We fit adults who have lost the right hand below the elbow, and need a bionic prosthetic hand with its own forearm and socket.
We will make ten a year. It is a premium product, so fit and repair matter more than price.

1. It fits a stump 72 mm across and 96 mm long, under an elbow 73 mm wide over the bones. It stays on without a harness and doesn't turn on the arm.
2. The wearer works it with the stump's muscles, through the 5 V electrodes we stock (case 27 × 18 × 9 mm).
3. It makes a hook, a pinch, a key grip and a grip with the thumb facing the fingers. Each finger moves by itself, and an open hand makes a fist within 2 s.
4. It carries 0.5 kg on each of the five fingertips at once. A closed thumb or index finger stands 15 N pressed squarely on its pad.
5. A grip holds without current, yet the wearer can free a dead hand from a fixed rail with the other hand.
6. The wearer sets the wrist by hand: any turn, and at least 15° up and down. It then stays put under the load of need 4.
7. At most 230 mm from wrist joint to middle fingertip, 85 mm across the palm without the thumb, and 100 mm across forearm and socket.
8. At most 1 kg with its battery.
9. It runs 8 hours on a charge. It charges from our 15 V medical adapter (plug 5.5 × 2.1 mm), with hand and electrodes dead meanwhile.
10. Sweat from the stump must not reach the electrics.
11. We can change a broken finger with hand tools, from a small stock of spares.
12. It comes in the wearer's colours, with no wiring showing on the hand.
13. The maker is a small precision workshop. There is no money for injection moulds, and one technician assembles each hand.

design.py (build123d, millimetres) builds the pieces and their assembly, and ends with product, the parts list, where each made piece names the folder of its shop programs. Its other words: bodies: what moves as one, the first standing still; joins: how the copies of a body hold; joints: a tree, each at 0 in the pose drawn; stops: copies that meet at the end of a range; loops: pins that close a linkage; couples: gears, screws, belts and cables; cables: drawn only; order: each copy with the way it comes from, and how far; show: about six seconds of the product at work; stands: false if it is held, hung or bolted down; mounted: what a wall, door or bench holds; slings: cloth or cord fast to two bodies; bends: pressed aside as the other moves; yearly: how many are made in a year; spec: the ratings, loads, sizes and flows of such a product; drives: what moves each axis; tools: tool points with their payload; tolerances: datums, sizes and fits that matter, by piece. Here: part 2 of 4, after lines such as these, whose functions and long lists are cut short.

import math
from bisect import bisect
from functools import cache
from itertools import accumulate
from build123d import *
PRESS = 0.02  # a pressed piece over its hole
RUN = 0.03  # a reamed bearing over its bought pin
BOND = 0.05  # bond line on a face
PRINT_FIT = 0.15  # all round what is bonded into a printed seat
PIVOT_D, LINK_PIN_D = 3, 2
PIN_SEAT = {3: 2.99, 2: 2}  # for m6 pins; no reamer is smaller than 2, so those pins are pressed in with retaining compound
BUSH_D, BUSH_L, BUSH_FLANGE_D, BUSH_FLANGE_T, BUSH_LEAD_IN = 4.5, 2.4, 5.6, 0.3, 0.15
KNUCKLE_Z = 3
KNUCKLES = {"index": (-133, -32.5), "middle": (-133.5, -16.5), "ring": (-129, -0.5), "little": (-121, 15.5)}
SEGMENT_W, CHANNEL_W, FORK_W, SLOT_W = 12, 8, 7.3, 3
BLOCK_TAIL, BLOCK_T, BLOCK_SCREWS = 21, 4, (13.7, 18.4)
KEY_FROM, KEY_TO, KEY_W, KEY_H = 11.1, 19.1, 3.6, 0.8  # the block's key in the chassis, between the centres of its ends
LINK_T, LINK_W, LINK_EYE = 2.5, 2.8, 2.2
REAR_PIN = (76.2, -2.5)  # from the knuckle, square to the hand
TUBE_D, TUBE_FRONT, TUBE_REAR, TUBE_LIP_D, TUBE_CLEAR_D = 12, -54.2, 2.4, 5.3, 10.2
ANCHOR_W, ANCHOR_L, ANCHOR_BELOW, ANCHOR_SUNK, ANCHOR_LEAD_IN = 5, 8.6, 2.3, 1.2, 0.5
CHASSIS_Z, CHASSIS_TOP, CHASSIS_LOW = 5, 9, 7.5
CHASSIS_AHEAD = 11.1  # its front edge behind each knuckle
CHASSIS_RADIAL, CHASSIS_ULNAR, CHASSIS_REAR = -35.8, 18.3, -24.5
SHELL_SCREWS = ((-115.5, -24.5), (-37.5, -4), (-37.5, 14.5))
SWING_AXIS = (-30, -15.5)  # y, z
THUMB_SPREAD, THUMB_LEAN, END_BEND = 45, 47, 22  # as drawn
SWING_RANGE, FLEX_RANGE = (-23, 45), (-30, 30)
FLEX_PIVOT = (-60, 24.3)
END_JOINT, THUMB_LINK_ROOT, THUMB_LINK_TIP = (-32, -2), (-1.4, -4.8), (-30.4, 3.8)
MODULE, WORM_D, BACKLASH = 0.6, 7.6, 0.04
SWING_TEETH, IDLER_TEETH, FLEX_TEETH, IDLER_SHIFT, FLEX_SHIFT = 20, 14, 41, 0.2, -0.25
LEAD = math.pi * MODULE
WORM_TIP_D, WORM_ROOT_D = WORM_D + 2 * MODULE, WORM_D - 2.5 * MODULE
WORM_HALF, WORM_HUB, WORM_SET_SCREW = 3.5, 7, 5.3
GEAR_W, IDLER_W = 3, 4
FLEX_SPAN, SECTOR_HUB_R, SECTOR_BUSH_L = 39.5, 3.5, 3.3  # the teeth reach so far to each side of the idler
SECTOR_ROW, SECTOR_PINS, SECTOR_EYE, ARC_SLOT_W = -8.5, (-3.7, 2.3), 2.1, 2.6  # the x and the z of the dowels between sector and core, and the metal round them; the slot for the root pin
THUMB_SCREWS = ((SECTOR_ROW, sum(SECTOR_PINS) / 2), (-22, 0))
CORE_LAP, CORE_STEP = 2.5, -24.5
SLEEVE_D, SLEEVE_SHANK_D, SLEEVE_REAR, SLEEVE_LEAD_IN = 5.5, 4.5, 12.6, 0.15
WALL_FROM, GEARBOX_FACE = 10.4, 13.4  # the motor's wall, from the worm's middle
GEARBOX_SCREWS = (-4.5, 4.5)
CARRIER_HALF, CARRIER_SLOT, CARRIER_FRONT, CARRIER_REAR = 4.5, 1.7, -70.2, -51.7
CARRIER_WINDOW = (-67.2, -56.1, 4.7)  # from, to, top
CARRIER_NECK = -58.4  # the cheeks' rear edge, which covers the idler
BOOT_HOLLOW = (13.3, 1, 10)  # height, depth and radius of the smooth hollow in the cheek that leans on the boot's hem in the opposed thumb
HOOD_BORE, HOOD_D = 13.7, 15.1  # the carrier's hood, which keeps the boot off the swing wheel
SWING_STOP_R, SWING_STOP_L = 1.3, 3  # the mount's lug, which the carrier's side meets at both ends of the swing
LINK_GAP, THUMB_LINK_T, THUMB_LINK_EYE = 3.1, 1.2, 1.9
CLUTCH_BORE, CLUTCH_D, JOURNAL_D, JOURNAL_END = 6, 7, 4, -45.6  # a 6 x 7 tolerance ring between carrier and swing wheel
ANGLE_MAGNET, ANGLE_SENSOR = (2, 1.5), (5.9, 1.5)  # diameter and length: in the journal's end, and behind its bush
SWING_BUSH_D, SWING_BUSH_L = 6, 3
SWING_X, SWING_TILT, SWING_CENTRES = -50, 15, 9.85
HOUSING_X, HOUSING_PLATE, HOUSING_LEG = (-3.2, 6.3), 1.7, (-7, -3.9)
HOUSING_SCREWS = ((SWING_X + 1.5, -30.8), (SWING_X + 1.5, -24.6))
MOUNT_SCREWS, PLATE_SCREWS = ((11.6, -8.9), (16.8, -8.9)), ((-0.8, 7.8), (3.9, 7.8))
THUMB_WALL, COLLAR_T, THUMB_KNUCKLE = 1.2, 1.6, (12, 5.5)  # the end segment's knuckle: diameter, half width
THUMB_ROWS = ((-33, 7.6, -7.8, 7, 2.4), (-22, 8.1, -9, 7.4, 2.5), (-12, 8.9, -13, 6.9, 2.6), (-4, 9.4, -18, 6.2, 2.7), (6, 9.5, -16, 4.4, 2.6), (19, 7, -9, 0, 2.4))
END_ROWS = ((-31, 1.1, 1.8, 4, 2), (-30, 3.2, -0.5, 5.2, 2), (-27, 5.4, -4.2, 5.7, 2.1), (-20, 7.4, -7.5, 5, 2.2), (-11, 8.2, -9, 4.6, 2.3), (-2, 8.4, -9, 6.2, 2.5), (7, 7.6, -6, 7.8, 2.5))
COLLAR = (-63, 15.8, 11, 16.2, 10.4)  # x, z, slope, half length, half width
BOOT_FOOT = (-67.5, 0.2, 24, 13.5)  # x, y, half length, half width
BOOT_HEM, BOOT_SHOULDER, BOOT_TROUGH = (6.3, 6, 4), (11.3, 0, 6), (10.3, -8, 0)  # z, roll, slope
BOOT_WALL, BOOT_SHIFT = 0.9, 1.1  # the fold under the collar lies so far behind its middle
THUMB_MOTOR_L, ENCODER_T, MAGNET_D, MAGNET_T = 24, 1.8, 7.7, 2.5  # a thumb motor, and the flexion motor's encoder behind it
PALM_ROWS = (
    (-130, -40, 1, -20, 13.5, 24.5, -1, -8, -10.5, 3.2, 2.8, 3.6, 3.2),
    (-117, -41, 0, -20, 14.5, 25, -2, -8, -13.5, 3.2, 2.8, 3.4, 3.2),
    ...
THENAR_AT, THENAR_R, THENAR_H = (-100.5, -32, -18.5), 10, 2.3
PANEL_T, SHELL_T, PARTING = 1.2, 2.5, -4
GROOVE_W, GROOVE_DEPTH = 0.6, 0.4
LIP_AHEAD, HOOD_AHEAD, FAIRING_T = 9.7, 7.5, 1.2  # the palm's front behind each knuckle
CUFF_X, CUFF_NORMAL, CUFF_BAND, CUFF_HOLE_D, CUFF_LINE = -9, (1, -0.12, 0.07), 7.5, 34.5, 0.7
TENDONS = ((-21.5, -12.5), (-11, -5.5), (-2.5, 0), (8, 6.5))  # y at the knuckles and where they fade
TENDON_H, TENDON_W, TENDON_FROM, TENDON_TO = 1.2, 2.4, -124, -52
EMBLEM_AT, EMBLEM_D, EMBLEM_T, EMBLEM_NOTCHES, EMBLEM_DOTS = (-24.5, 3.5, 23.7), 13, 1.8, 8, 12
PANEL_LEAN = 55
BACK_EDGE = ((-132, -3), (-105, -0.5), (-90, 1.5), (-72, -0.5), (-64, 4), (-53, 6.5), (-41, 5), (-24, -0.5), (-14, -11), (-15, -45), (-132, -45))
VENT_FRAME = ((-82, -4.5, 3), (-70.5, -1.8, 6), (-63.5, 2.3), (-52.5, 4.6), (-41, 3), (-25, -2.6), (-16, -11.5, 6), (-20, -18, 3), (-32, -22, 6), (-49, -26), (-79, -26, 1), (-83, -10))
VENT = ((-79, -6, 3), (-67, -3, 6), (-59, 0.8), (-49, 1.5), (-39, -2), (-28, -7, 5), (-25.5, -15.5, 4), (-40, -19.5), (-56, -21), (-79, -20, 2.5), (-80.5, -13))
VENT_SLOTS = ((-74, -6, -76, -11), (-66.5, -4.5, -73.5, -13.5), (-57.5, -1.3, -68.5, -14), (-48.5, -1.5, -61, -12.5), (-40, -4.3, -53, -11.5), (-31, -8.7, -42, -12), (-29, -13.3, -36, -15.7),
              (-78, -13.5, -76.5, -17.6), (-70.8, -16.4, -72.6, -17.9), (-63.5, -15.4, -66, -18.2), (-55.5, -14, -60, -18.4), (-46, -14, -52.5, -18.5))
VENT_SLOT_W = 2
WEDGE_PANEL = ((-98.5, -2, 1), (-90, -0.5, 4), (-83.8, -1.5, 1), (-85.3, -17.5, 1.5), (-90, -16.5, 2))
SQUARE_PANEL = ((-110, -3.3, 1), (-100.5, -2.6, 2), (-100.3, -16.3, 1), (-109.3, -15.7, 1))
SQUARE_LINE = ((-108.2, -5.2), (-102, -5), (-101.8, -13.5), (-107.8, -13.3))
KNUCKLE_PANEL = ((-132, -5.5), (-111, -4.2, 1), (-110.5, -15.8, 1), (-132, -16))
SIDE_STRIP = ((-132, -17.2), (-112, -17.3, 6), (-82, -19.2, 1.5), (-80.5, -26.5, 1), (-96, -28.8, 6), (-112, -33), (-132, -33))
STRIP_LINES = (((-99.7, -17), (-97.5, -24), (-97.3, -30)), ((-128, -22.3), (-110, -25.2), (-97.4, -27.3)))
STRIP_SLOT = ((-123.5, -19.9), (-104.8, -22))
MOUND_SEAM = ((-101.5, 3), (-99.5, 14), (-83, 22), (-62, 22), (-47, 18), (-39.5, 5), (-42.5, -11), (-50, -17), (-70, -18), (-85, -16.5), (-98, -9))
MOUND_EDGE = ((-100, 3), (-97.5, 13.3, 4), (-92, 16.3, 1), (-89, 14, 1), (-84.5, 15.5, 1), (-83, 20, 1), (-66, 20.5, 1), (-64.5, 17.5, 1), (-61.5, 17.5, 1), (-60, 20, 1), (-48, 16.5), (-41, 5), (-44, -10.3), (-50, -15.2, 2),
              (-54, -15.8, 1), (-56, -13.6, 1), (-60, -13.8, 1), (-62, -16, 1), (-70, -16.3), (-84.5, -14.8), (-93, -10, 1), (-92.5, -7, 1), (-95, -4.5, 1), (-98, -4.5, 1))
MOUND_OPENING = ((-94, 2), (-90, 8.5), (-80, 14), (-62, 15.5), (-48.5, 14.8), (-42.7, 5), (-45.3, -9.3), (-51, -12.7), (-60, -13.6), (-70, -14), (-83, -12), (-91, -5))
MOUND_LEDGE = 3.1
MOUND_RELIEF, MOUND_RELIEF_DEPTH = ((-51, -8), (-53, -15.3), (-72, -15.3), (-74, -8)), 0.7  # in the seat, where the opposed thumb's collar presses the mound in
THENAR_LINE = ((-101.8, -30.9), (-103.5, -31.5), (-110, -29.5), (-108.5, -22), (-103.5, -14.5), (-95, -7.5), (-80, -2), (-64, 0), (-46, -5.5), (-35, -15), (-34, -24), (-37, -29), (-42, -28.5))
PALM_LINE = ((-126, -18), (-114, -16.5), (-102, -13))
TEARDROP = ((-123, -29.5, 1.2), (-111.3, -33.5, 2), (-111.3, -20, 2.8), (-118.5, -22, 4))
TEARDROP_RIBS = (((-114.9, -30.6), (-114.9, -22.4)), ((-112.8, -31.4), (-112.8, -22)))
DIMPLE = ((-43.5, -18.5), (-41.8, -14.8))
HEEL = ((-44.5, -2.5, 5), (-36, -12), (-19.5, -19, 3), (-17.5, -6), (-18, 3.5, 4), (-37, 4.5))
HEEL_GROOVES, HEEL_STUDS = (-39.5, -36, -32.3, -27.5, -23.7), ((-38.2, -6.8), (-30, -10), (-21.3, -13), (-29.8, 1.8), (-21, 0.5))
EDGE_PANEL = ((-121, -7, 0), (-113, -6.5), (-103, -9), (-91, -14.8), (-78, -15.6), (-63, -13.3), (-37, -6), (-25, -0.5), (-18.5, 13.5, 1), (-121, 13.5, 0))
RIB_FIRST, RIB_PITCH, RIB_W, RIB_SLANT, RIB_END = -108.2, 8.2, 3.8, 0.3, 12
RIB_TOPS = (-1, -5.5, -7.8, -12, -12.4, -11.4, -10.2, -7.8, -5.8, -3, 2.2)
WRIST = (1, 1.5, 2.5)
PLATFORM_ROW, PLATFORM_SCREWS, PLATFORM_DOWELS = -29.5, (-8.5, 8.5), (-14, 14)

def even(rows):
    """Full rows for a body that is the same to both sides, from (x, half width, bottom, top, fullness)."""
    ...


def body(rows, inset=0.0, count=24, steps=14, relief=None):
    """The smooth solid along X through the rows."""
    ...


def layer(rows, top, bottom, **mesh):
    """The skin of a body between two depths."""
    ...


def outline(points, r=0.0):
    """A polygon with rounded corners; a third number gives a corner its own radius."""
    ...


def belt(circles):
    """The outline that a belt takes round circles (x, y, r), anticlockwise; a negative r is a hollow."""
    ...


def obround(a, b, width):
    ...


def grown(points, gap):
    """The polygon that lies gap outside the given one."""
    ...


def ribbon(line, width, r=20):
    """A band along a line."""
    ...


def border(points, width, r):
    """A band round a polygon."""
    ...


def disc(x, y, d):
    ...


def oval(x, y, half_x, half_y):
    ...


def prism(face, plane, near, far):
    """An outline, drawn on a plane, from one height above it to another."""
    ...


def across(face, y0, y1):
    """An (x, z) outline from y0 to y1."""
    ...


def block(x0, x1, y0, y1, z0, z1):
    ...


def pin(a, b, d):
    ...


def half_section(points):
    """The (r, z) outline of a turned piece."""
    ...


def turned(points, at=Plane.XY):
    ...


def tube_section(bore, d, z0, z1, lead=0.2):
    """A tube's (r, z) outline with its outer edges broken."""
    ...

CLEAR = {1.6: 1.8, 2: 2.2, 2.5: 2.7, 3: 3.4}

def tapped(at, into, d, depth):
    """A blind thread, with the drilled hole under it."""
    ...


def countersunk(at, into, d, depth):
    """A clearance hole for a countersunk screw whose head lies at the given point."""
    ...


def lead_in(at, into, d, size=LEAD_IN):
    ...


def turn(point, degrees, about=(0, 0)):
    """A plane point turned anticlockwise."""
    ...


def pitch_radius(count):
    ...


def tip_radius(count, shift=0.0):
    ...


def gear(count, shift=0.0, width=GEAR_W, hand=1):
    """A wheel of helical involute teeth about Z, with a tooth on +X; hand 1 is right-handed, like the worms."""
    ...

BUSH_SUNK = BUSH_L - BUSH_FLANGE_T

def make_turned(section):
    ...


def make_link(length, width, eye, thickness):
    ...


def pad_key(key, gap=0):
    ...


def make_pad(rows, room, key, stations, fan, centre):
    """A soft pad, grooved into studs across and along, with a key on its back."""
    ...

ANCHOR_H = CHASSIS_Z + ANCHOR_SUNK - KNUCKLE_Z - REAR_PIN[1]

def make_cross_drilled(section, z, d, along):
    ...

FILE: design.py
def make_anchor():
    """Hangs in a pocket of the chassis and holds the rear pin."""
    with BuildPart() as part:
        with BuildSketch(Plane.XY.offset(-ANCHOR_BELOW)):
            SlotOverall(ANCHOR_L, ANCHOR_W, rotation=90)
        extrude(amount=ANCHOR_BELOW + ANCHOR_H)
        with Locations((0, 0, ANCHOR_H)):
            Hole(1.25, ANCHOR_BELOW + ANCHOR_H)  # M2.5
        add([pin((0, -6, 0), (0, 6, 0), PIN_SEAT[LINK_PIN_D]), lead_in((0, -ANCHOR_L / 2, 0), (0, 1, 0), PIN_SEAT[LINK_PIN_D], ANCHOR_LEAD_IN)], mode=Mode.SUBTRACT)
    return part.part


# ================================================================ thumb
CARRIER = Pos(0, *SWING_AXIS) * Rot(90 + THUMB_SPREAD, 0, 0)  # in the hand
SEGMENT = Pos(FLEX_PIVOT[0], 0, FLEX_PIVOT[1]) * Rot(0, 90 - THUMB_LEAN, 0)  # in the carrier
THUMB_END = Pos(END_JOINT[0], 0, 0) * Rot(0, -END_BEND, 0)  # in the segment
SWING_WORM = Pos(SWING_X, *SWING_AXIS) * Rot(-SWING_TILT, 0, 0) * Pos(0, 0, SWING_CENTRES)  # in the hand: Y along the worm
COLLAR_PLANE = Plane(SEGMENT.inverse() * Pos(COLLAR[0], 0, COLLAR[1]) * Rot(0, COLLAR[2], 0))  # in the segment
THUMB_LINK_L = math.dist(THUMB_LINK_ROOT, THUMB_LINK_TIP)
CARRIER_LINK_PIN = tuple(a + b for a, b in zip(FLEX_PIVOT, turn(THUMB_LINK_ROOT, THUMB_LEAN - 90)))
IDLER = (FLEX_PIVOT[0] - WORM_HUB + WORM_HALF, WORM_D / 2 + pitch_radius(IDLER_TEETH) + IDLER_SHIFT * MODULE)  # in the carrier, over the worm's thread
MESH = math.degrees(math.atan2(FLEX_PIVOT[1] - IDLER[1], FLEX_PIVOT[0] - IDLER[0]))  # from the idler to the pivot
SECTOR_TURN = MESH + 180 + ((MESH + 90) % (360 / IDLER_TEETH) - 180 / IDLER_TEETH) * IDLER_TEETH / FLEX_TEETH + 90 - THUMB_LEAN  # in the segment: the tooth that stands in the idler's gap
SECTOR_DOWELS = [(SECTOR_ROW, z) for z in SECTOR_PINS]
SHAFT_HOLE_D = PIVOT_D + RUN
WORM_CHAMFER = (WORM_TIP_D - WORM_ROOT_D) / 2 + 0.05  # takes off the thread's thin ends
WORM_SECTION = [(SHAFT_HOLE_D / 2, -WORM_HALF), (WORM_TIP_D / 2 - WORM_CHAMFER, -WORM_HALF), (WORM_TIP_D / 2, WORM_CHAMFER - WORM_HALF), (WORM_TIP_D / 2, WORM_HALF - WORM_CHAMFER),
                (WORM_TIP_D / 2 - WORM_CHAMFER, WORM_HALF), (WORM_TIP_D / 2 - WORM_CHAMFER, WORM_HUB), (SHAFT_HOLE_D / 2, WORM_HUB)]
WORM_GAP = LEAD / 2 - 2.5 * MODULE * math.tan(math.radians(20))  # at the root
SLEEVE_SECTION = [(SHAFT_HOLE_D / 2, WORM_HUB + 0.05), (SLEEVE_D / 2 - 0.22, WORM_HUB + 0.05), (SLEEVE_D / 2 - 0.02, WORM_HUB + 0.25), (SLEEVE_D / 2 - 0.02, WALL_FROM), ((SLEEVE_SHANK_D + PRESS) / 2, WALL_FROM),
                  ((SLEEVE_SHANK_D + PRESS) / 2, SLEEVE_REAR), (SHAFT_HOLE_D / 2, SLEEVE_REAR)]
SWING_BUSH_SECTION = tube_section(JOURNAL_D, SWING_BUSH_D + PRESS, 0, SWING_BUSH_L)
SECTOR_BUSH_SECTION = tube_section(SHAFT_HOLE_D, BUSH_D + PRESS, -SECTOR_BUSH_L / 2, SECTOR_BUSH_L / 2)


def make_worm():
    """One start, right-handed and hardened, with a set screw in its hub."""
    flank = math.tan(math.radians(20))
    root, out = WORM_ROOT_D / 2, WORM_TIP_D / 2 + 0.1
    gap = [(root, -WORM_GAP / 2), (out, -WORM_GAP / 2 - (out - root) * flank), (out, WORM_GAP / 2 + (out - root) * flank), (root, WORM_GAP / 2)]
    groove = Solid.sweep(half_section(gap), Wire([Edge.make_helix(LEAD, LEAD, root)]), is_frenet=True)
    with BuildPart() as part:
        add(make_cross_drilled(WORM_SECTION, WORM_SET_SCREW, 2, Plane.YZ))
        for k in range(-3, 3):
            add(Pos(0, 0, k * LEAD) * groove, mode=Mode.SUBTRACT)
    return part.part


def make_worm_sleeve():
    """Bears the worm's shaft and thrust inside, and the carrier's eye outside."""
    return make_turned(SLEEVE_SECTION)


def make_swing_bush():
    return make_turned(SWING_BUSH_SECTION)


def make_sector_bush():
    """Stands proud of both faces, and takes the side thrust."""
    return make_turned(SECTOR_BUSH_SECTION)


def make_thumb_link():
    return make_link(THUMB_LINK_L, LINK_W, THUMB_LINK_EYE, THUMB_LINK_T)


def gear_point(x, z):
    """A point of the thumb's segment on the flexion sector, whose X points at the idler."""
    return turn((x, z), -SECTOR_TURN)


def arc_slot():
    """The root pin passes through it, and meets its ends in the open and in the closed thumb."""
    centre, radius = gear_point(*THUMB_LINK_ROOT), math.hypot(*THUMB_LINK_ROOT)
    spare = math.degrees((ARC_SLOT_W - LINK_PIN_D) / 2 / radius)
    with BuildSketch() as slot:
        SlotArc(Edge.make_three_point_arc(*(turn(centre, -angle) for angle in (FLEX_RANGE[0] + spare, 0, FLEX_RANGE[1] - spare))), ARC_SLOT_W)
    return slot.face()


def flex_blank():
    """All but the toothed arc lies within the root circle, where the hob doesn't reach."""
    tip = tip_radius(FLEX_TEETH, FLEX_SHIFT)
    first, last = (turn((tip, 0), way * FLEX_SPAN) for way in (-1, 1))
    shape = belt(((*first, 0), (*last, 0), (0, 0, SECTOR_HUB_R), *((*gear_point(*at), SECTOR_EYE) for at in SECTOR_DOWELS[::-1]), (*turn((10.4, 0), -FLEX_SPAN - 13), -2)))
    return Face(Wire([*shape.edges()[1:], Edge.make_three_point_arc(first, (tip, 0), last)]), [arc_slot().outer_wire()])


def make_flexion_sector():
    """Left-handed teeth for the idler, and a tail that is pinned to the core. Its teeth lie 11.5 and more from the swing axis, so they pass over the boot's bonded hem, which the carrier's cheek keeps off them."""
    with BuildPart() as part:
        add(prism(flex_blank(), Plane.XY, -GEAR_W / 2, GEAR_W / 2))
        add(gear(FLEX_TEETH, FLEX_SHIFT, hand=-1), mode=Mode.INTERSECT)
        Hole(BUSH_D / 2)
        with Locations(*(gear_point(*at) for at in SECTOR_DOWELS)):
            Hole(PIN_SEAT[2] / 2)
        with Locations(gear_point(*THUMB_SCREWS[0])):
            Hole(1)  # M2
    return part.part


def make_flexion_idler():
    """The flexion worm's wheel, which drives the sector from between the carrier's cheeks."""
    with BuildPart() as part:
        add(gear(IDLER_TEETH, IDLER_SHIFT, IDLER_W))
        Hole(SHAFT_HOLE_D / 2)
    return part.part


def make_swing_wheel():
    """Slips on its tolerance ring at 1 N m, so the thumb gives way to a knock and can be swung clear by hand. It has teeth all round, so it stays in mesh however far it has slipped."""
    with BuildPart() as part:
        add(gear(SWING_TEETH))
        Hole(CLUTCH_D / 2)
    return part.part


CARRIER_SIDE = ((CARRIER_FRONT, -4.2, 0), (CARRIER_REAR, -4.2, 0), (CARRIER_REAR, HOOD_D / 2, 0), (CARRIER_REAR - 0.1, HOOD_D / 2 - 1.2, 1.2), (CARRIER_NECK + 2.5, 9, -2.5), (*FLEX_PIVOT, 3), (*CARRIER_LINK_PIN, 2.4),
                (CARRIER_FRONT, 6, 0))
IDLER_SLOT = (IDLER_W / 2 + 0.15, 3.5, 14)  # half width, floor, top
LINK_GAP_TO, LINK_GAP_FLOOR = FLEX_PIVOT[0] - 2.2, 18.3
CARRIER_PINS = ((FLEX_PIVOT, PIN_SEAT[PIVOT_D]), (IDLER, PIN_SEAT[PIVOT_D]), (CARRIER_LINK_PIN, PIN_SEAT[LINK_PIN_D]))
SPIGOT_END, MAGNET_SEAT_D = SWING_X + GEAR_W / 2 + 0.1, ANGLE_MAGNET[0] + 2 * BOND


def make_thumb_carrier():
    """Swings about the flexion worm, which lies in its window. Pivot, idler pin and root pin each stand in both its cheeks, and its journal holds the angle sensor's magnet."""
    (start, end, top), (half, floor, high), (level, deep, radius) = CARRIER_WINDOW, IDLER_SLOT, BOOT_HOLLOW
    with BuildPart() as part:
        add(across(belt(CARRIER_SIDE), -CARRIER_HALF, CARRIER_HALF))
        add(prism(disc(0, 0, 2 * HOOD_D) - disc(0, 0, HOOD_D), Plane.YZ, end, SPIGOT_END), mode=Mode.SUBTRACT)
        add(prism(disc(0, 0, HOOD_D) - disc(0, 0, HOOD_BORE), Plane.YZ, CARRIER_REAR, SPIGOT_END) & block(CARRIER_REAR, SPIGOT_END, -CARRIER_HALF, CARRIER_HALF, 0, HOOD_D))
        add([pin((CARRIER_REAR, 0, 0), (SPIGOT_END, 0, 0), CLUTCH_BORE), pin((SPIGOT_END, 0, 0), (JOURNAL_END, 0, 0), JOURNAL_D - 0.04)])
        add(across(outline([(start, -9), (end, -9), (end, top, 1.5), (start, top, 1.5)]), -5, 5), mode=Mode.SUBTRACT)
        add([block(-72, end, -CARRIER_SLOT, CARRIER_SLOT, IDLER[1], 30), prism(outline([(-half, floor), (half, floor), (half, high), (-half, high)], 1.3), Plane.YZ, -72, end)], mode=Mode.SUBTRACT)
        add(prism(disc(deep - radius - CARRIER_HALF, level, 2 * radius), Plane.YZ, -72, end), mode=Mode.SUBTRACT)
        add(prism(outline([(0, LINK_GAP_FLOOR), (LINK_GAP, LINK_GAP_FLOOR, 1.3), (LINK_GAP, 30), (0, 30)]), Plane.YZ, -72, LINK_GAP_TO), mode=Mode.SUBTRACT)
        add([pin((CARRIER_FRONT, 0, 0), (start, 0, 0), SLEEVE_D), pin((end, 0, 0), (end + BUSH_SUNK, 0, 0), BUSH_D), pin((JOURNAL_END - ANGLE_MAGNET[1], 0, 0), (JOURNAL_END, 0, 0), MAGNET_SEAT_D)], mode=Mode.SUBTRACT)
        add([across(disc(*at, d), -5, 5) for at, d in CARRIER_PINS], mode=Mode.SUBTRACT)
        add([*(lead_in((x, -CARRIER_HALF, z), (0, 1, 0), d) for (x, z), d in CARRIER_PINS), lead_in((CARRIER_FRONT, 0, 0), (1, 0, 0), SLEEVE_D)], mode=Mode.SUBTRACT)
    return part.part


CORE_SIDE = (*((*at, SECTOR_EYE + 0.1) for at in SECTOR_DOWELS), (*THUMB_SCREWS[1], 3), (-28.2, 4.2, -3), (*END_JOINT, 3))
LAP_END = SECTOR_ROW - SECTOR_EYE - 0.3


def make_thumb_core():
    """Laps the sector's tail and ends in the tongue of the end joint."""
    face = -GEAR_W / 2
    with BuildPart() as part:
        add(across(belt(CORE_SIDE), face - CORE_LAP, -face))
        add([block(LAP_END, 0, face, 3, -7, 7), block(-40, CORE_STEP, -6, face, -7, 7)], mode=Mode.SUBTRACT)
        with BuildSketch(Plane.XZ):
            with Locations(END_JOINT):
                Circle(PIN_SEAT[PIVOT_D] / 2)
            with Locations(*SECTOR_DOWELS):
                Circle(PIN_SEAT[2] / 2)
            with Locations(THUMB_SCREWS[1]):
                Circle(1)  # M2
            with Locations(THUMB_SCREWS[0]):
                Circle(CLEAR[2] / 2)
        extrude(amount=6, both=True, mode=Mode.SUBTRACT)
        add([lead_in((END_JOINT[0], face, END_JOINT[1]), (0, 1, 0), PIN_SEAT[PIVOT_D]), *(lead_in((x, face - CORE_LAP, z), (0, 1, 0), PIN_SEAT[2]) for x, z in SECTOR_DOWELS)], mode=Mode.SUBTRACT)
    return part.part


BOSS_D, BOSS_L, GEARBOX_HEAD_D, GEARBOX_HEAD_H = 4, 0.7, 3.2, 1.7  # the gearbox's boss; counterbores for its M1.6 screws


def motor_wall_holes(at):
    """The sleeve's seat and the gearbox's screws, about a worm whose Z points at the motor."""
    holes = [pin((0, 0, WALL_FROM), (0, 0, GEARBOX_FACE), SLEEVE_SHANK_D), lead_in((0, 0, WALL_FROM), (0, 0, 1), SLEEVE_SHANK_D, SLEEVE_LEAD_IN)]
    for x in GEARBOX_SCREWS:
        holes += [pin((x, 0, WALL_FROM), (x, 0, GEARBOX_FACE), CLEAR[1.6]), pin((x, 0, WALL_FROM), (x, 0, WALL_FROM + GEARBOX_HEAD_H), GEARBOX_HEAD_D)]
    return [at * hole for hole in holes]


# The housing, the mount and the motor plate share the swing worm's frame.
FLEX_DRIVE = Plane((FLEX_PIVOT[0] - SWING_X, 0, -SWING_CENTRES), x_dir=(0, 1, 0), z_dir=(-1, 0, 0)).location
SWING_DRIVE = Plane((0, 0, 0), x_dir=(1, 0, 0), z_dir=(0, 1, 0)).location
MOUNT_BAR = ((9.8, -10.7, 1), (18.6, -10.7, 1), (18.6, -7.1, 1), (9.8, -7.1, 1))
SWING_STOP_REACH = (CARRIER_HALF + SWING_STOP_R) / math.cos(math.radians(SWING_RANGE[1] - SWING_RANGE[0]) / 2)
SWING_STOP = (*turn((-SWING_STOP_REACH, -SWING_CENTRES), 90 + THUMB_SPREAD + SWING_TILT + sum(SWING_RANGE) / 2, (0, -SWING_CENTRES)), SWING_STOP_R)
MOUNT_WALL = (*MOUNT_BAR[1:3], (0, -SWING_CENTRES, 5), (GEARBOX_SCREWS[0], -SWING_CENTRES, 2.3), (0, -0.1 - SWING_CENTRES, 4.4), SWING_STOP)
HOUSING_WINDOW, HOUSING_BACK, HOUSING_THREAD = 4.9, 4.8, 4.8


def housing_top(y):
    """The underside of the chassis, in the swing worm's frame."""
    return (CHASSIS_Z - SWING_WORM.position.Z + y * math.sin(math.radians(SWING_TILT))) / math.cos(math.radians(SWING_TILT))


def housing_screw(x, y):
    return (SWING_WORM.inverse() * Pos(x, y, CHASSIS_Z)).position, Vector(0, *turn((0, -1), SWING_TILT))


def make_swing_housing():
    """Hangs from the chassis, and bears the swing worm's end and the carrier's journal, with the angle sensor behind it."""
    (front, back), (outer, inner) = HOUSING_X, HOUSING_LEG
    side = belt(((WALL_FROM, housing_top(WALL_FROM), 0), (outer - 1.6, housing_top(outer - 1.6), 0), (outer, -3.2, 0), (0, -SWING_CENTRES, 4.2), *MOUNT_BAR[1:3], (WALL_FROM + 1.3, -4.8, -1.3)))
    with BuildPart() as part:
        add(prism(side, Plane.YZ, front, back))
        add(block(front, HOUSING_PLATE, -10, 22, -20, -3.2), mode=Mode.SUBTRACT)
        window = outline([(inner, -HOUSING_WINDOW, 1.5), (14, -HOUSING_WINDOW), (14, HOUSING_WINDOW), (inner, HOUSING_WINDOW, 1.5)])
        add(prism(window, Plane.YZ, front, HOUSING_BACK), mode=Mode.SUBTRACT)
        add([pin((0, inner - BUSH_SUNK, 0), (0, inner, 0), BUSH_D), pin((0, 0, -SWING_CENTRES), (back, 0, -SWING_CENTRES), SWING_BUSH_D)], mode=Mode.SUBTRACT)
        add(lead_in((back, 0, -SWING_CENTRES), (-1, 0, 0), SWING_BUSH_D), mode=Mode.SUBTRACT)
        add([pin((0, y, z), (back, y, z), CLEAR[2.5]) for y, z in MOUNT_SCREWS], mode=Mode.SUBTRACT)
        add([tapped((x, WALL_FROM, z), (0, -1, 0), 2, 3.8) for x, z in PLATE_SCREWS], mode=Mode.SUBTRACT)
        add([tapped(*housing_screw(*at), 2.5, HOUSING_THREAD) for at in HOUSING_SCREWS], mode=Mode.SUBTRACT)
    return part.part


def make_thumb_mount():
    """Reaches forward from the housing, holds the flexion motor on the swing axis, and stops the swing."""
    face = FLEX_DRIVE.position.X - GEARBOX_FACE
    with BuildPart() as part:
        add(prism(belt(MOUNT_WALL), Plane.YZ, face, FLEX_DRIVE.position.X - WALL_FROM))
        add(prism(belt((SWING_STOP, *MOUNT_BAR[1:], (5.6, 2.2 - SWING_CENTRES, -3.1))), Plane.YZ, face, FLEX_DRIVE.position.X - WALL_FROM + SWING_STOP_L))
        add(prism(belt(MOUNT_BAR), Plane.YZ, face, HOUSING_PLATE))
        add(motor_wall_holes(FLEX_DRIVE), mode=Mode.SUBTRACT)
        add([tapped((HOUSING_PLATE, y, z), (-1, 0, 0), 2.5, 6.5) for y, z in MOUNT_SCREWS], mode=Mode.SUBTRACT)
    return part.part


def make_motor_plate():
    """Holds the swing motor on the housing, and takes the worm's thrust."""
    side = outline([(-6.9, -5, 1), (6.9, -5, 1), (6.9, 12.2, 1), (HOUSING_X[0], 12.2, 1), (HOUSING_X[0], 3.5, 1.6), (-6.9, 3.5, 1)])
    with BuildPart() as part:
        add(across(side, WALL_FROM, GEARBOX_FACE))
        add(motor_wall_holes(SWING_DRIVE), mode=Mode.SUBTRACT)
        add([pin((x, WALL_FROM, z), (x, GEARBOX_FACE, z), CLEAR[2]) for x, z in PLATE_SCREWS], mode=Mode.SUBTRACT)
    return part.part


THUMB_PLATE = ((-24.6, -2.4, 2.4), (-24.4, 4.4, 2.4), (-12, 5.2), (4, 3.6), (14, -0.6, 1.5), (10, -4.2), (1.5, -9.8, 3), (-3, -7.5), (-8.5, -3), (-15, -2.4))
THUMB_RIBS = ((-11.5, -15.6), (-17, -20.8), (-22.2, -26.2))  # along the segment
THUMB_RIB_MARKS, THUMB_RIB_MARK_D = ((-11.8, -6.6), (-17.9, -6), (-24.2, -5.6)), 2.2
THUMB_SEAM = ((-27.2, -10), (-27.6, -3.5), (-26.4, 0.5))
THUMB_SIDE_PANEL = ((-23.5, -3.1, 0.8), (-15, -3.3), (-9.5, -4.7), (-4, -9.5, 1), (-5.8, -11.3, 1), (-12, -7.2), (-23, -5.2, 0.8))
THUMB_INNER_SEAM = ((-26.5, -1.4), (-12, -1.2), (-2, -1.4), (6, -3.5))
THUMB_HOOD_ROWS = ((-25.2, 2.4, 4, 7.2, 2.4), (-22, 3.8, 3.6, 8.1, 2.4), (-19, 4.4, 3.4, 8.4, 2.4), (-18.2, 3.6, 4, 7.8, 2.4))
THUMB_HOOD_LINES = (-1.6, 1.6)
THUMB_SCREW_SEAT, SHELL_LANDS, PIN_PAD_D = -7, CARRIER_HALF + 0.8, 13  # the pads beside the pivot keep root pin and pivot pin from walking
THUMB_CAP_AT, THUMB_CAP_D, THUMB_CAP_Y = (0, -1.5), 7.2, -9.2


def thumb_rib_bands(gap):
    bands = [outline(grown([(a, -18), (a + 0.5, -10), (a + 3.2, -4.5), (b + 3.2, -4.5), (b + 0.5, -10), (b, -18)] if k == 0 else [(a, -18), (a, -9), (a + 1.5 * (k == 1), -4.3), (b + 1.5 * (k == 1), -4.3), (b, -9), (b, -18)], gap))
             for k, (a, b) in enumerate(THUMB_RIBS)]
    return Part() + [across(band, -3.5 - gap, 11) for band in bands] + block(THUMB_RIBS[-1][1] - gap, THUMB_RIBS[0][0] + gap, -4.7 - gap, -3.3 + gap, -18, -3)


def thumb_rib_marks():
    return [across(disc(*at, THUMB_RIB_MARK_D), 1, 11) - body(even(THUMB_ROWS), -0.25) for at in THUMB_RIB_MARKS]


def make_thumb_shell():
    """The first segment's skin, with its grooved collar, seams and a panel line, the seat of the ribs, a row of notches along its back and a lined hood behind the end joint."""
    rows = even(THUMB_ROWS)
    with BuildPart() as part:
        add(body(rows))
        add(prism(disc(0, 0, 80), COLLAR_PLANE, -30, 0.4), mode=Mode.SUBTRACT)
        add(prism(oval(0, 0, *COLLAR[3:]), COLLAR_PLANE, 0, COLLAR_T))
        add(prism(disc(0, 0, 80) - oval(0, 0, COLLAR[3] - 0.3, COLLAR[4] - 0.3), COLLAR_PLANE, 0.6, COLLAR_T - 0.6), mode=Mode.SUBTRACT)
        for line in (ribbon(THUMB_SEAM, GROOVE_W), border(THUMB_SIDE_PANEL, 0.5, 10)):
            add(across(line, -11, -1) - body(rows, 0.3), mode=Mode.SUBTRACT)
        add(across(ribbon(THUMB_INNER_SEAM, 0.5), 1, 11) - body(rows, 0.3), mode=Mode.SUBTRACT)
        add(across(outline([(-29.5, -12), (-29.5, -3), (-26, 3), (-25.5, 9), (-36, 9), (-36, -12)]), -10, 10), mode=Mode.SUBTRACT)
        add(across(disc(*END_JOINT, THUMB_KNUCKLE[0] + 0.6), -THUMB_KNUCKLE[1] - 0.3, THUMB_KNUCKLE[1] + 0.3), mode=Mode.SUBTRACT)
        notches = Part() + [Pos(x, 0, 0) * Rot(0, -20, 0) * block(-0.45, 0.45, 2, 11, 0.5, 9) for x in range(-23, 6, 2)]
        add(notches - body(rows, GROOVE_DEPTH), mode=Mode.SUBTRACT)
        hood = even(THUMB_HOOD_ROWS)
        add(body(hood, count=12, steps=6) - [block(-26, -17, y - 0.25, y + 0.25, 5, 9) - body(hood, 0.3, count=12, steps=6) for y in THUMB_HOOD_LINES])
        add(thumb_rib_bands(BOND) - body(rows, 0.35), mode=Mode.SUBTRACT)
        bosses = [across(disc(*at, 5.4), -11, -GEAR_W / 2 - CORE_LAP) for at in THUMB_SCREWS] + [pin((0, side * SHELL_LANDS, 0), (0, side * 11, 0), PIN_PAD_D) for side in (1, -1)]
        add(body(rows, THUMB_WALL) - bosses, mode=Mode.SUBTRACT)
        add(prism(oval(0, 0, COLLAR[3] - 0.5, COLLAR[4] - 0.5), COLLAR_PLANE, 0, 1) - prism(oval(BOOT_SHIFT, 0, COLLAR[3] - 2.7, COLLAR[4] - 3.3), COLLAR_PLANE, -1, 2)
            - block(-30, 30, -SHELL_LANDS, SHELL_LANDS, -30, 30))  # lands for the boot's flange
        add([countersunk((x, THUMB_SCREW_SEAT, z), (0, 1, 0), 2, 3.5) for x, z in THUMB_SCREWS], mode=Mode.SUBTRACT)
    return part.part


def make_thumb_ribs():
    """Three soft bands across the thumb's inner side, on one spine, each with a round mark."""
    rows = even(THUMB_ROWS)
    with BuildPart() as part:
        add(layer(rows, -0.45, 0.35))
        add(thumb_rib_bands(0), mode=Mode.INTERSECT)
        add(thumb_rib_marks(), mode=Mode.SUBTRACT)
    return part.part


def make_thumb_plate():
    """Covers the shell's screws, and has the seat of the pivot cap."""
    with BuildPart() as part:
        add(across(outline(THUMB_PLATE, 12), -12, -1))
        add(layer(even(THUMB_ROWS), -0.85, -BOND), mode=Mode.INTERSECT)
        add([across(disc(*THUMB_CAP_AT, THUMB_CAP_D + 2 * PRINT_FIT), -12, 0), prism(disc(0, 0, 80), COLLAR_PLANE, -30, COLLAR_T + 0.1)], mode=Mode.SUBTRACT)
        add(across(border([(9.3, -1.7), (11, -1.7), (11, 0), (9.3, 0)], 0.4, 0.85), -12, 0) - body(even(THUMB_ROWS), -0.55), mode=Mode.SUBTRACT)
    return part.part


def make_thumb_cap():
    """The round, notched cap over the flexion pivot."""
    face = Plane((THUMB_CAP_AT[0], THUMB_CAP_Y, THUMB_CAP_AT[1]), z_dir=(0, -math.cos(math.radians(20)), math.sin(math.radians(20))), x_dir=(1, 0, 0))
    with BuildPart() as part:
        add(across(disc(*THUMB_CAP_AT, THUMB_CAP_D), -13, -4))
        add(prism(disc(0, 0, 20), face, 1.1, 8), mode=Mode.SUBTRACT)
        add(body(even(THUMB_ROWS), -BOND), mode=Mode.SUBTRACT)
        add([prism(disc(0, 0, 2.2), face, 0.8, 3), prism(outline([(0, 0.3), (-5, 1), (-5, -1.2), (0, -0.3)]), face, 0.8, 3)], mode=Mode.SUBTRACT)
    return part.part


THUMB_PAD = ((-12, -12), (-12, -6.6), (-32, 2), (-32, -12))
THUMB_PAD_KEY = (-20, -15, 1.5, -5.5, -2)
END_FORK = (-4.5, 5.5)  # the link pin's ends
END_SEATS = (BUSH_D - PRESS, LINK_PIN_D - PRESS)  # for the bushes and the link pin; reamed nylon closes by so much
END_MARK = (-2.8, 4, 2)  # x, z, diameter
END_SHOULDER = CARRIER_SLOT + BUSH_SUNK  # under the bushes' flanges
KNUCKLE_GROOVES = (-2.7, -0.9, 0.9, 2.7)
JOINT_CAP_SECTION = tube_section(0, BUSH_FLANGE_D, END_SHOULDER + BUSH_FLANGE_T + BOND, THUMB_KNUCKLE[1] + 0.2)


def make_thumb_end():
    """The end segment, with the nail's outline, side lines, a ring mark and the ribbed knuckle that rolls in the shell; both its holes are reamed in a jig. Modelled in the first segment's frame."""
    rows = even(END_ROWS)
    nail = [(-15, -3.2, 3), (-23, -5.3), (-29.5, -2.6, 2), (-29.5, 2.6, 2), (-23, 5.3), (-15, 3.2, 3)]
    x, z = END_JOINT
    with BuildPart() as skin:
        add(body(rows))
        for line in (prism(border(nail, GROOVE_W, 6), Plane.XY, 1.5, 9), across(ribbon([(-23, 0.2), (-16, 1.3), (-3, 2.2)], 0.5), -10, 10), across(ribbon([(-21, -1), (-15.5, -3), (-9, -3.3), (-5, -2)], 0.5), -10, 10),
                     across(disc(*END_MARK) - disc(*END_MARK[:2], END_MARK[2] / 2), -10, 10)):
            add(line - body(rows, GROOVE_DEPTH), mode=Mode.SUBTRACT)
        add([across(outline(THUMB_PAD), -10, 10), pad_key(THUMB_PAD_KEY, BOND)], mode=Mode.SUBTRACT)
    with BuildPart() as part:
        add(THUMB_END * skin.part)
        add(across(outline([(x - 4.2, -14), (x - 3, -2), (x + 2, 6), (x + 2, 12), (x + 15, 12), (x + 15, -14)]), -10, 10), mode=Mode.SUBTRACT)
        barrel, r = tube_section(0, THUMB_KNUCKLE[0], -THUMB_KNUCKLE[1], THUMB_KNUCKLE[1], 1.4), THUMB_KNUCKLE[0] / 2
        grooves = [point for y in KNUCKLE_GROOVES for point in ((r, y - GROOVE_W / 2), (r - GROOVE_DEPTH, y), (r, y + GROOVE_W / 2))]
        add(turned([*barrel[:3], *grooves, *barrel[3:]], Plane((x, 0, z), z_dir=(0, 1, 0))))
        add(across(belt(((x, z, 4), (*THUMB_LINK_TIP, 2.3), (x - 3, 3, 1))), *END_FORK))
        tongue = belt(((x, z, 3.3), *((*turn((x + 12, z), angle, END_JOINT), 3.3) for angle in (-27, 41))))
        link = belt(((*THUMB_LINK_TIP, 2.4), (x + 2.6, z + 2.3, 0), (x + 9, z - 3, 0), (x + 9, z + 8, 0)))
        add([across(tongue, -CARRIER_SLOT - 0.1, CARRIER_SLOT + 0.1), across(link, CARRIER_SLOT - 0.2, LINK_GAP + 0.2)], mode=Mode.SUBTRACT)
        with BuildSketch(Plane.XZ):
            with Locations(END_JOINT):
                Circle(END_SEATS[0] / 2)
            with Locations(THUMB_LINK_TIP):
                Circle(END_SEATS[1] / 2)
        extrude(amount=10, both=True, mode=Mode.SUBTRACT)
        add([pin((x, side * END_SHOULDER, z), (x, side * 10, z), BUSH_FLANGE_D + 2 * PRINT_FIT) for side in (1, -1)], mode=Mode.SUBTRACT)
    return part.part


def make_joint_cap():
    """Closes the knuckle's side over bush and pin."""
    return make_turned(JOINT_CAP_SECTION)


def make_thumb_pad():
    return make_pad(END_ROWS, THUMB_PAD, THUMB_PAD_KEY, [-29.5 + 2 * k for k in range(9)], range(-48, 49, 12), 4.5)

def boot_rings(wall):
    """The ellipses on the boot's outside, or so far under it: up the skirt and the steps to a crest beside the collar, down into the fold, and up to the flange."""
    x, y, long, wide = BOOT_FOOT
    fold = lambda level, inset: (COLLAR[0] + BOOT_SHIFT, 0, *level, COLLAR[3] - inset, COLLAR[4] - inset)
    under_collar = lambda drop: (COLLAR[1] - drop - BOOT_SHIFT * math.tan(math.radians(COLLAR[2])), 0, COLLAR[2])
    shoulder, crest = (x, y, *BOOT_SHOULDER, long, wide), fold(under_collar(0.5), -1.4)
    steps = ((0, 0), (0.14, 0.2), (0.34, 0.24), (0.43, 0.52), (0.64, 0.56), (0.73, 0.84), (1, 1))  # up, in
    rings = [((x, y, *BOOT_HEM, long, wide), 1, 0)]  # each with the way, inward and down, to the other side of the wall
    rings += [(tuple(a + (b - a) * (up if k in (2, 4) else inward) for k, (a, b) in enumerate(zip(shoulder, crest))), 1, 1) for up, inward in steps]
    rings += [(fold(under_collar(0.5), 0.9), -1, 1), (fold(BOOT_TROUGH, 1), -1, 1), (fold(BOOT_TROUGH, 1.6), 1, 1), (fold(under_collar(0), 1.7), 1, 1), (fold(under_collar(0), 3.3), 0, 1)]
    return [Pos(cx, cy, cz - down * wall) * Rot(roll, slope, 0) * Wire.make_ellipse(a - inward * wall, b - inward * wall) for (cx, cy, cz, roll, slope, a, b), inward, down in rings]


def make_thumb_boot():
    """Its skirt is bonded into the mound and its flange under the collar. The fold gives 23 of wall where the swing asks 20, so it unrolls and doesn't stretch, for under 0.1 N m."""
    rings = boot_rings(0) + boot_rings(BOOT_WALL)[::-1]
    with BuildPart() as part:
        add(Solid(Shell([Face.make_surface_from_curves(a.edge(), b.edge()) for a, b in zip(rings, rings[1:] + rings[:1])])).fix())
    return part.part


# ================================================================ palm
FLANK = Plane((0, 0, 0), x_dir=(1, 0, 0), z_dir=(0, *turn((0, 1), PANEL_LEAN)))
EDGE = Plane((0, 0, 0), x_dir=(1, 0, 0), z_dir=(0, *turn((0, 1), 45)))
CUFF = Plane((CUFF_X, 0, 0), z_dir=CUFF_NORMAL)
ALONG_THUMB = Plane(CARRIER)
FRAME_TOP = PANEL_T + BOND


def thenar(point):
    """The swell at the thumb's root, over the flexion motor's encoder."""
    return THENAR_H * math.exp(-((point - Vector(*THENAR_AT)).length / THENAR_R) ** 2)


def palm(inset):
    return body(PALM_ROWS, inset, 32, 16, thenar)


def tendons(point):
    """The ridges on the back of the hand, which run together toward the wrist and fade."""
    f = (point.X - TENDON_FROM) / (TENDON_TO - TENDON_FROM)
    fade = min(max((1 - f) / 0.25, 0), 1) * (point.Z > 8)
    return TENDON_H * fade * sum(math.exp(-((point.Y - a - (b - a) * f) / TENDON_W) ** 2) for a, b in TENDONS)


def front_edge(ahead):
    """The stepped line (x, y) that keeps so far behind each knuckle, from the thumb's side on."""
    (_, _), (x1, y1), (x2, y2), (x3, y3) = KNUCKLES.values()
    x0, half = KNUCKLES["index"][0] + ahead, SEGMENT_W / 2 + 0.3
    return [(x0, -55), (x0, y1 + half - 3), (x2 + ahead, y2 - half), (x2 + ahead, y2 + half - 3.5), (x3 + ahead, y3 - half), (x3 + ahead, 35)]


def before(ahead, z0=-40, z1=40):
    return prism(outline([*front_edge(ahead), (-140, 35), (-140, -55)], 2), Plane.XY, z0, z1)


def past_cuff(ahead=0.0):
    return prism(disc(0, 0, 90), CUFF, -ahead, 30)


def cuff_line():
    """The groove round the cuff's rim."""
    return prism(disc(0, 0, 90), CUFF, -CUFF_LINE - 0.5, -CUFF_LINE) - palm(0.3)


def cuff_hole():
    return pin((-17, *WRIST[1:]), (5, *WRIST[1:]), CUFF_HOLE_D)


def flank(points, r=12):
    return prism(outline(points, r), FLANK, 8, 60)


def round_thumb(points, r=14):
    return prism(outline(points, r), ALONG_THUMB, -22, 30) - block(-140, 0, -16, 40, -10, 40)


def under(face):
    return prism(face, Plane.XY, -40, -7)


def shell_bosses(screws, inset):
    return [pin((x, y, CHASSIS_TOP), (x, y, 30), 6) & palm(inset) for x, y in screws]


def insert_holes(screws):
    return [pin((x, y, CHASSIS_TOP), (x, y, CHASSIS_TOP + 3.6), 3) for x, y in screws]


def make_back_shell():
    """The back of the hand with its tendon ridges, and the upper half of the cuff."""
    seam = prism(disc(0, 0, 90), CUFF, -CUFF_BAND - 1.6, -CUFF_BAND) & block(-30, 0, -24, 2, 12, 30)
    with BuildPart() as part:
        add(body(PALM_ROWS, 0, 112, 46, tendons))
        add([past_cuff(), before(HOOD_AHEAD), block(-140, 10, -60, 40, -40, PARTING)], mode=Mode.SUBTRACT)
        add(palm(PANEL_T) - past_cuff(PANEL_T), mode=Mode.SUBTRACT)
        add([flank([(x, s, 0 if s < -12 or x < -130 else 10) for x, s in BACK_EDGE]) - past_cuff(2.6), seam, cuff_hole()], mode=Mode.SUBTRACT)
        add(cuff_line(), mode=Mode.SUBTRACT)
        add(shell_bosses(SHELL_SCREWS[1:], PANEL_T / 2))
        add(insert_holes(SHELL_SCREWS[1:]), mode=Mode.SUBTRACT)
        x, y, z = EMBLEM_AT
        add([pin((x, y, z - 2.2), (x, y, z), EMBLEM_D + 1.6)])
        add(pin((x, y, z), (x, y, z + 5), EMBLEM_D + 2 * PRINT_FIT), mode=Mode.SUBTRACT)
    return part.part


def make_back_frame():
    """Dark; it carries the panels of the thumb's side and shows in the seams between them."""
    reach = [(-132, 4), (-105, 4), (-90, 5), (-72, 4), (-60, 9.5), (-41, 9), (-33, 7), (-31.5, 15), (-5, 15), (-5, -45), (-132, -45)]
    with BuildPart() as part:
        add(palm(FRAME_TOP) - palm(SHELL_T))
        add(flank(reach, 0), mode=Mode.INTERSECT)
        add([past_cuff(PANEL_T + 2.4), before(HOOD_AHEAD), before(LIP_AHEAD, -40, KNUCKLE_Z - 1), block(-140, 10, -60, 40, -40, PARTING), round_thumb(grown(MOUND_SEAM, -MOUND_LEDGE))], mode=Mode.SUBTRACT)
        add(shell_bosses(SHELL_SCREWS[:1], FRAME_TOP + 0.5))
        add(insert_holes(SHELL_SCREWS[:1]), mode=Mode.SUBTRACT)
    return part.part


def make_panel(points, top=0.0, through=(), engraved=(), depth=GROOVE_DEPTH):
    """A panel on the frame."""
    with BuildPart() as part:
        add(flank(points))
        add([before(HOOD_AHEAD), before(LIP_AHEAD, -40, PARTING + 1.5), past_cuff(3.1), block(-140, 10, -60, 40, -40, PARTING), round_thumb(MOUND_SEAM), *(prism(face, FLANK, 8, 60) for face in through)], mode=Mode.SUBTRACT)
        add(palm(top), mode=Mode.INTERSECT)
        add(palm(PANEL_T), mode=Mode.SUBTRACT)
        for face in engraved:
            add(prism(face, FLANK, 8, 60) - palm(depth), mode=Mode.SUBTRACT)
    return part.part


def make_vent_frame():
    return make_panel(VENT_FRAME, through=[outline(VENT, 12)])


def make_vent():
    return make_panel(grown(VENT, -PRINT_FIT), 0.3, through=[obround(slot[:2], slot[2:], VENT_SLOT_W) for slot in VENT_SLOTS])


def make_wedge_panel():
    return make_panel(WEDGE_PANEL)


def make_square_panel():
    return make_panel(SQUARE_PANEL, engraved=[border(SQUARE_LINE, 0.5, 0.6)])


def make_knuckle_panel():
    return make_panel(KNUCKLE_PANEL)


def make_side_strip():
    return make_panel(SIDE_STRIP, through=[obround(*STRIP_SLOT, 2)], engraved=[ribbon(line, GROOVE_W + 0.2 * (k == 0)) for k, line in enumerate(STRIP_LINES)])


def make_knuckle_fairing():
    """Closes the palm's front like a comb between the fingers."""
    with BuildPart() as part:
        add(before(LIP_AHEAD + FAIRING_T) - before(LIP_AHEAD))
        add((palm(FRAME_TOP) & block(-140, 0, -9, 40, PARTING + 0.1, 30)) + palm(SHELL_T + BOND), mode=Mode.INTERSECT)
        add([block(-140, -100, y - SEGMENT_W / 2 - 0.3, y + SEGMENT_W / 2 + 0.3, -20, KNUCKLE_Z - 1) for _, y in KNUCKLES.values()], mode=Mode.SUBTRACT)
        add([block(-140, -100, y - FORK_W / 2 - 0.2, y + FORK_W / 2 + 0.2, -20, CHASSIS_Z + KEY_H + 0.2) for _, y in KNUCKLES.values()], mode=Mode.SUBTRACT)
    return part.part


EMBLEM_DOT = (3.6, 1.1, 0.6)  # ring radius, diameter, depth
EMBLEM_NOTCH = (EMBLEM_D / 2 + 0.4, 3, 0.8)
EMBLEM_EYE = (3.6, 0.5)


def make_round_cap():
    """The round cap on the back: a notched rim, a ring of dots and a sunk eye."""
    with BuildPart() as part:
        Cylinder(EMBLEM_D / 2, EMBLEM_T, align=(Align.CENTER, Align.CENTER, Align.MIN))
        with Locations((0, 0, EMBLEM_T)):
            Hole(EMBLEM_EYE[0] / 2, EMBLEM_EYE[1])
            for count, (radius, d, depth) in ((EMBLEM_DOTS, EMBLEM_DOT), (EMBLEM_NOTCHES, EMBLEM_NOTCH)):
                with PolarLocations(radius, count):
                    Hole(d / 2, depth)
    return part.part


def edge(face):
    return prism(face, EDGE, -50, -8)


def edge_outline(gap):
    return edge(outline(grown(EDGE_PANEL, gap), 14))


def rib_slots(gap):
    slots = []
    for k, top in enumerate(RIB_TOPS):
        x = lambda s: RIB_FIRST + k * RIB_PITCH + RIB_SLANT * (s - 5) * min(k / 2, 1)
        slots.append(edge(outline(grown([(x(s) + way * RIB_W / 2, s) for s, way in ((top, -1), (top, 1), (RIB_END, 1), (RIB_END, -1))], gap), 0.8)))
    return slots


def drive_room():
    """What the flexion motor's tail and the swing bush's boss take from the palm's wall."""
    face = FLEX_PIVOT[0] - GEARBOX_FACE
    board = face - THUMB_MOTOR_L - ENCODER_T - 0.3
    magnet, motor, boss = (pin((x0, *SWING_AXIS), (x1, *SWING_AXIS), d) for x0, x1, d in ((board - MAGNET_T, board, MAGNET_D + 0.7), (board, face, 12.5), (SWING_X, SWING_X + HOUSING_X[1] + 0.2, 9.2)))
    return [magnet, motor & SWING_WORM * FLEX_DRIVE * block(-7, 7, -5.25, 5.25, 0, 50), boss]


EDGE_T, RIB_BACK, HEEL_SUNK = 0.8, 1.75, 0.8
SCREW_SEAT_Z, SCREW_WELL_D, PLUG_END, TEARDROP_DEPTH = 2, 4.3, -8, 1


def teardrop_ribs():
    return [(under(obround(*rib, 1.4)) & palm(0.1)) - palm(1.5) for rib in TEARDROP_RIBS]


def make_palm_shell():
    """The palm with its creases, the seats of edge panel and heel pad, and three posts that reach up to the chassis."""
    with BuildPart() as part:
        add(palm(0))
        add([past_cuff(), before(LIP_AHEAD), block(-140, 10, -60, 40, PARTING, 40)], mode=Mode.SUBTRACT)
        add(palm(SHELL_T) - past_cuff(PANEL_T), mode=Mode.SUBTRACT)
        add([pin((x, y, -30), (x, y, CHASSIS_Z), 6.4) & palm(2) for x, y in SHELL_SCREWS])
        for line in (THENAR_LINE, PALM_LINE):
            add(under(ribbon(line, GROOVE_W)) - palm(0.5), mode=Mode.SUBTRACT)
        add([under(outline(TEARDROP)) - palm(TEARDROP_DEPTH), under(obround(*DIMPLE, 2.6)) - palm(1.1), cuff_line()], mode=Mode.SUBTRACT)
        add(teardrop_ribs())
        add([under(outline(grown(HEEL, 0.1), 10)) - palm(HEEL_SUNK), edge_outline(PRINT_FIT) - palm(EDGE_T + BOND)], mode=Mode.SUBTRACT)
        add(edge_outline(-0.7) - palm(RIB_BACK), mode=Mode.SUBTRACT)
        add([round_thumb(MOUND_SEAM), cuff_hole(), *drive_room()[:2]], mode=Mode.SUBTRACT)
        add([pin((x + 9, y, -6.1), (x + 19, y, -5.1), 6.2) for x, y in (KNUCKLES["index"], KNUCKLES["middle"])], mode=Mode.SUBTRACT)  # room for the nuts as they rock
        x, y = KNUCKLES["index"]
        add(pin((x + 22, y, -4.9), (x + 30, y, -4.1), TUBE_D + 0.7), mode=Mode.SUBTRACT)  # and for the index finger's tube
        add([pin((x, y, -30), (x, y, z), d) for x, y in SHELL_SCREWS for z, d in ((SCREW_SEAT_Z, SCREW_WELL_D), (CHASSIS_Z, CLEAR[2]))], mode=Mode.SUBTRACT)
    return part.part


def make_screw_plug():
    """Closes the front screw's well level with the teardrop's floor, and carries its rib across."""
    stem = pin((*SHELL_SCREWS[0], -30), (*SHELL_SCREWS[0], PLUG_END), SCREW_WELL_D - 2 * PRINT_FIT)
    with BuildPart() as part:
        add(stem & palm(TEARDROP_DEPTH))
        add(stem & teardrop_ribs()[0])
    return part.part


def make_edge_panel():
    """Dark, with a fine bead inside its lower edge, toward the middle of the palm."""
    bead = ribbon([p[:2] for p in grown(EDGE_PANEL, -1.3)[:8]], GROOVE_W, 14)
    with BuildPart() as part:
        add(edge_outline(0))
        add(palm(0) - palm(EDGE_T), mode=Mode.INTERSECT)
        add((edge(bead) & palm(-0.25)) - palm(EDGE_T / 2))
        add([before(LIP_AHEAD), *rib_slots(0.05)], mode=Mode.SUBTRACT)
    return part.part


def rib_fill():
    """The edge ribs and their backing, reaching down into the palm."""
    return ((edge_outline(-0.9) - before(LIP_AHEAD + 0.5)) & palm(EDGE_T + BOND)) + [slot & palm(-0.3) for slot in rib_slots(0)]


def make_edge_ribs():
    """Eleven soft ribs on one backing, trapped under the edge panel."""
    with BuildPart() as part:
        add(rib_fill())
        add(palm(RIB_BACK), mode=Mode.SUBTRACT)
    return part.part


def heel_fill():
    """The heel pad, reaching down into the palm."""
    grooves = Part() + [under(ribbon([(x - 0.8, -22), (x, -5), (x - 0.5, 8)], GROOVE_W)) for x in HEEL_GROOVES]
    studs = [under(disc(x, y, 2.2)) & palm(-0.75) for x, y in HEEL_STUDS]
    return (under(outline(HEEL, 10)) & palm(-0.4)) - (grooves - palm(0)) + studs


def make_heel_pad():
    with BuildPart() as part:
        add(heel_fill())
        add(palm(HEEL_SUNK), mode=Mode.SUBTRACT)
    return part.part


def make_mound_seat():
    """The dark ledge round the thumb's opening, on the palm's side."""
    with BuildPart() as part:
        add(round_thumb(grown(MOUND_SEAM, -PRINT_FIT)) - round_thumb(MOUND_OPENING))
        add(palm(FRAME_TOP) - palm(SHELL_T + MOUND_RELIEF_DEPTH / 2), mode=Mode.INTERSECT)
        add([block(-140, 10, -60, 40, PARTING, 40), *drive_room(), round_thumb(MOUND_RELIEF, 2) - palm(FRAME_TOP + MOUND_RELIEF_DEPTH)], mode=Mode.SUBTRACT)
        add(Pos(-1.5, 0, 0) * drive_room()[1] & block(-140, 10, SWING_AXIS[0] - 3, 40, -40, 40), mode=Mode.SUBTRACT)  # that room runs out through the seat's edge, and leaves no fin
    return part.part


def boot_hole(near, far):
    return prism(oval(*BOOT_FOOT[:2], BOOT_FOOT[2] + 0.1, BOOT_FOOT[3] + 0.1), ALONG_THUMB, near, far)


def mound_fill():
    """The mound, reaching down into the palm."""
    return (round_thumb(MOUND_EDGE) & palm(-0.2)) - drive_room()[1:] - boot_hole(-30, 30)


def make_thumb_mound():
    """The soft oval round the boot."""
    with BuildPart() as part:
        add(mound_fill())
        add(palm(PANEL_T), mode=Mode.SUBTRACT)
    return part.part


def chassis_outline():
    (x0, _), (x1, y1), (x2, y2), (x3, y3) = ((x + CHASSIS_AHEAD, y) for x, y in KNUCKLES.values())
    return outline([(x0, CHASSIS_RADIAL, 1), (-62, CHASSIS_RADIAL, 3), (-58, -38, 2), (-52.5, -38, 2), (-44, -33.5, 3), (-34, -21, 6), (CHASSIS_REAR, -15.5, 2), (CHASSIS_REAR, CHASSIS_ULNAR + 1, 2),
                    (-52, CHASSIS_ULNAR + 1, 4), (-56, CHASSIS_ULNAR, 4), (x3, CHASSIS_ULNAR, 1), (x3, y3 - 6.8, 3), (x2, y2 + 2.4, 1), (x2, y2 - 6.8, 3), (x0, y1 + 2.9, 1)])


CABLE_SLOT = ((-31.5, WRIST[1]), (-20, WRIST[1]), 6)
LOW_STEP = ((-115, 10.5, 3), (-60, 10.5, 3), (-60, 25), (-115, 25))  # where the back of the hand falls toward the little finger


def block_screws():
    """Each screw's head on the chassis, for the four knuckle blocks."""
    return [(x + dx, y, CHASSIS_LOW if finger == "little" else CHASSIS_TOP) for finger, (x, y) in KNUCKLES.items() for dx in BLOCK_SCREWS]


def keyways():
    """For the knuckle blocks' keys; open to the front."""
    return [obround((x + KEY_FROM - KEY_W, y), (x + KEY_TO, y), KEY_W) for x, y in KNUCKLES.values()]


def anchor_screws():
    return [(x + REAR_PIN[0], y, CHASSIS_TOP) for x, y in KNUCKLES.values()]


def platform_holes(offsets):
    return [(WRIST[0] + PLATFORM_ROW, WRIST[1] + y) for y in offsets]


def chassis_screws():
    """The heads of the countersunk screws, by size."""
    return {2: block_screws(), 2.5: anchor_screws() + [(*at, CHASSIS_TOP) for at in HOUSING_SCREWS], 3: [(*at, CHASSIS_TOP) for at in platform_holes(PLATFORM_SCREWS)]}
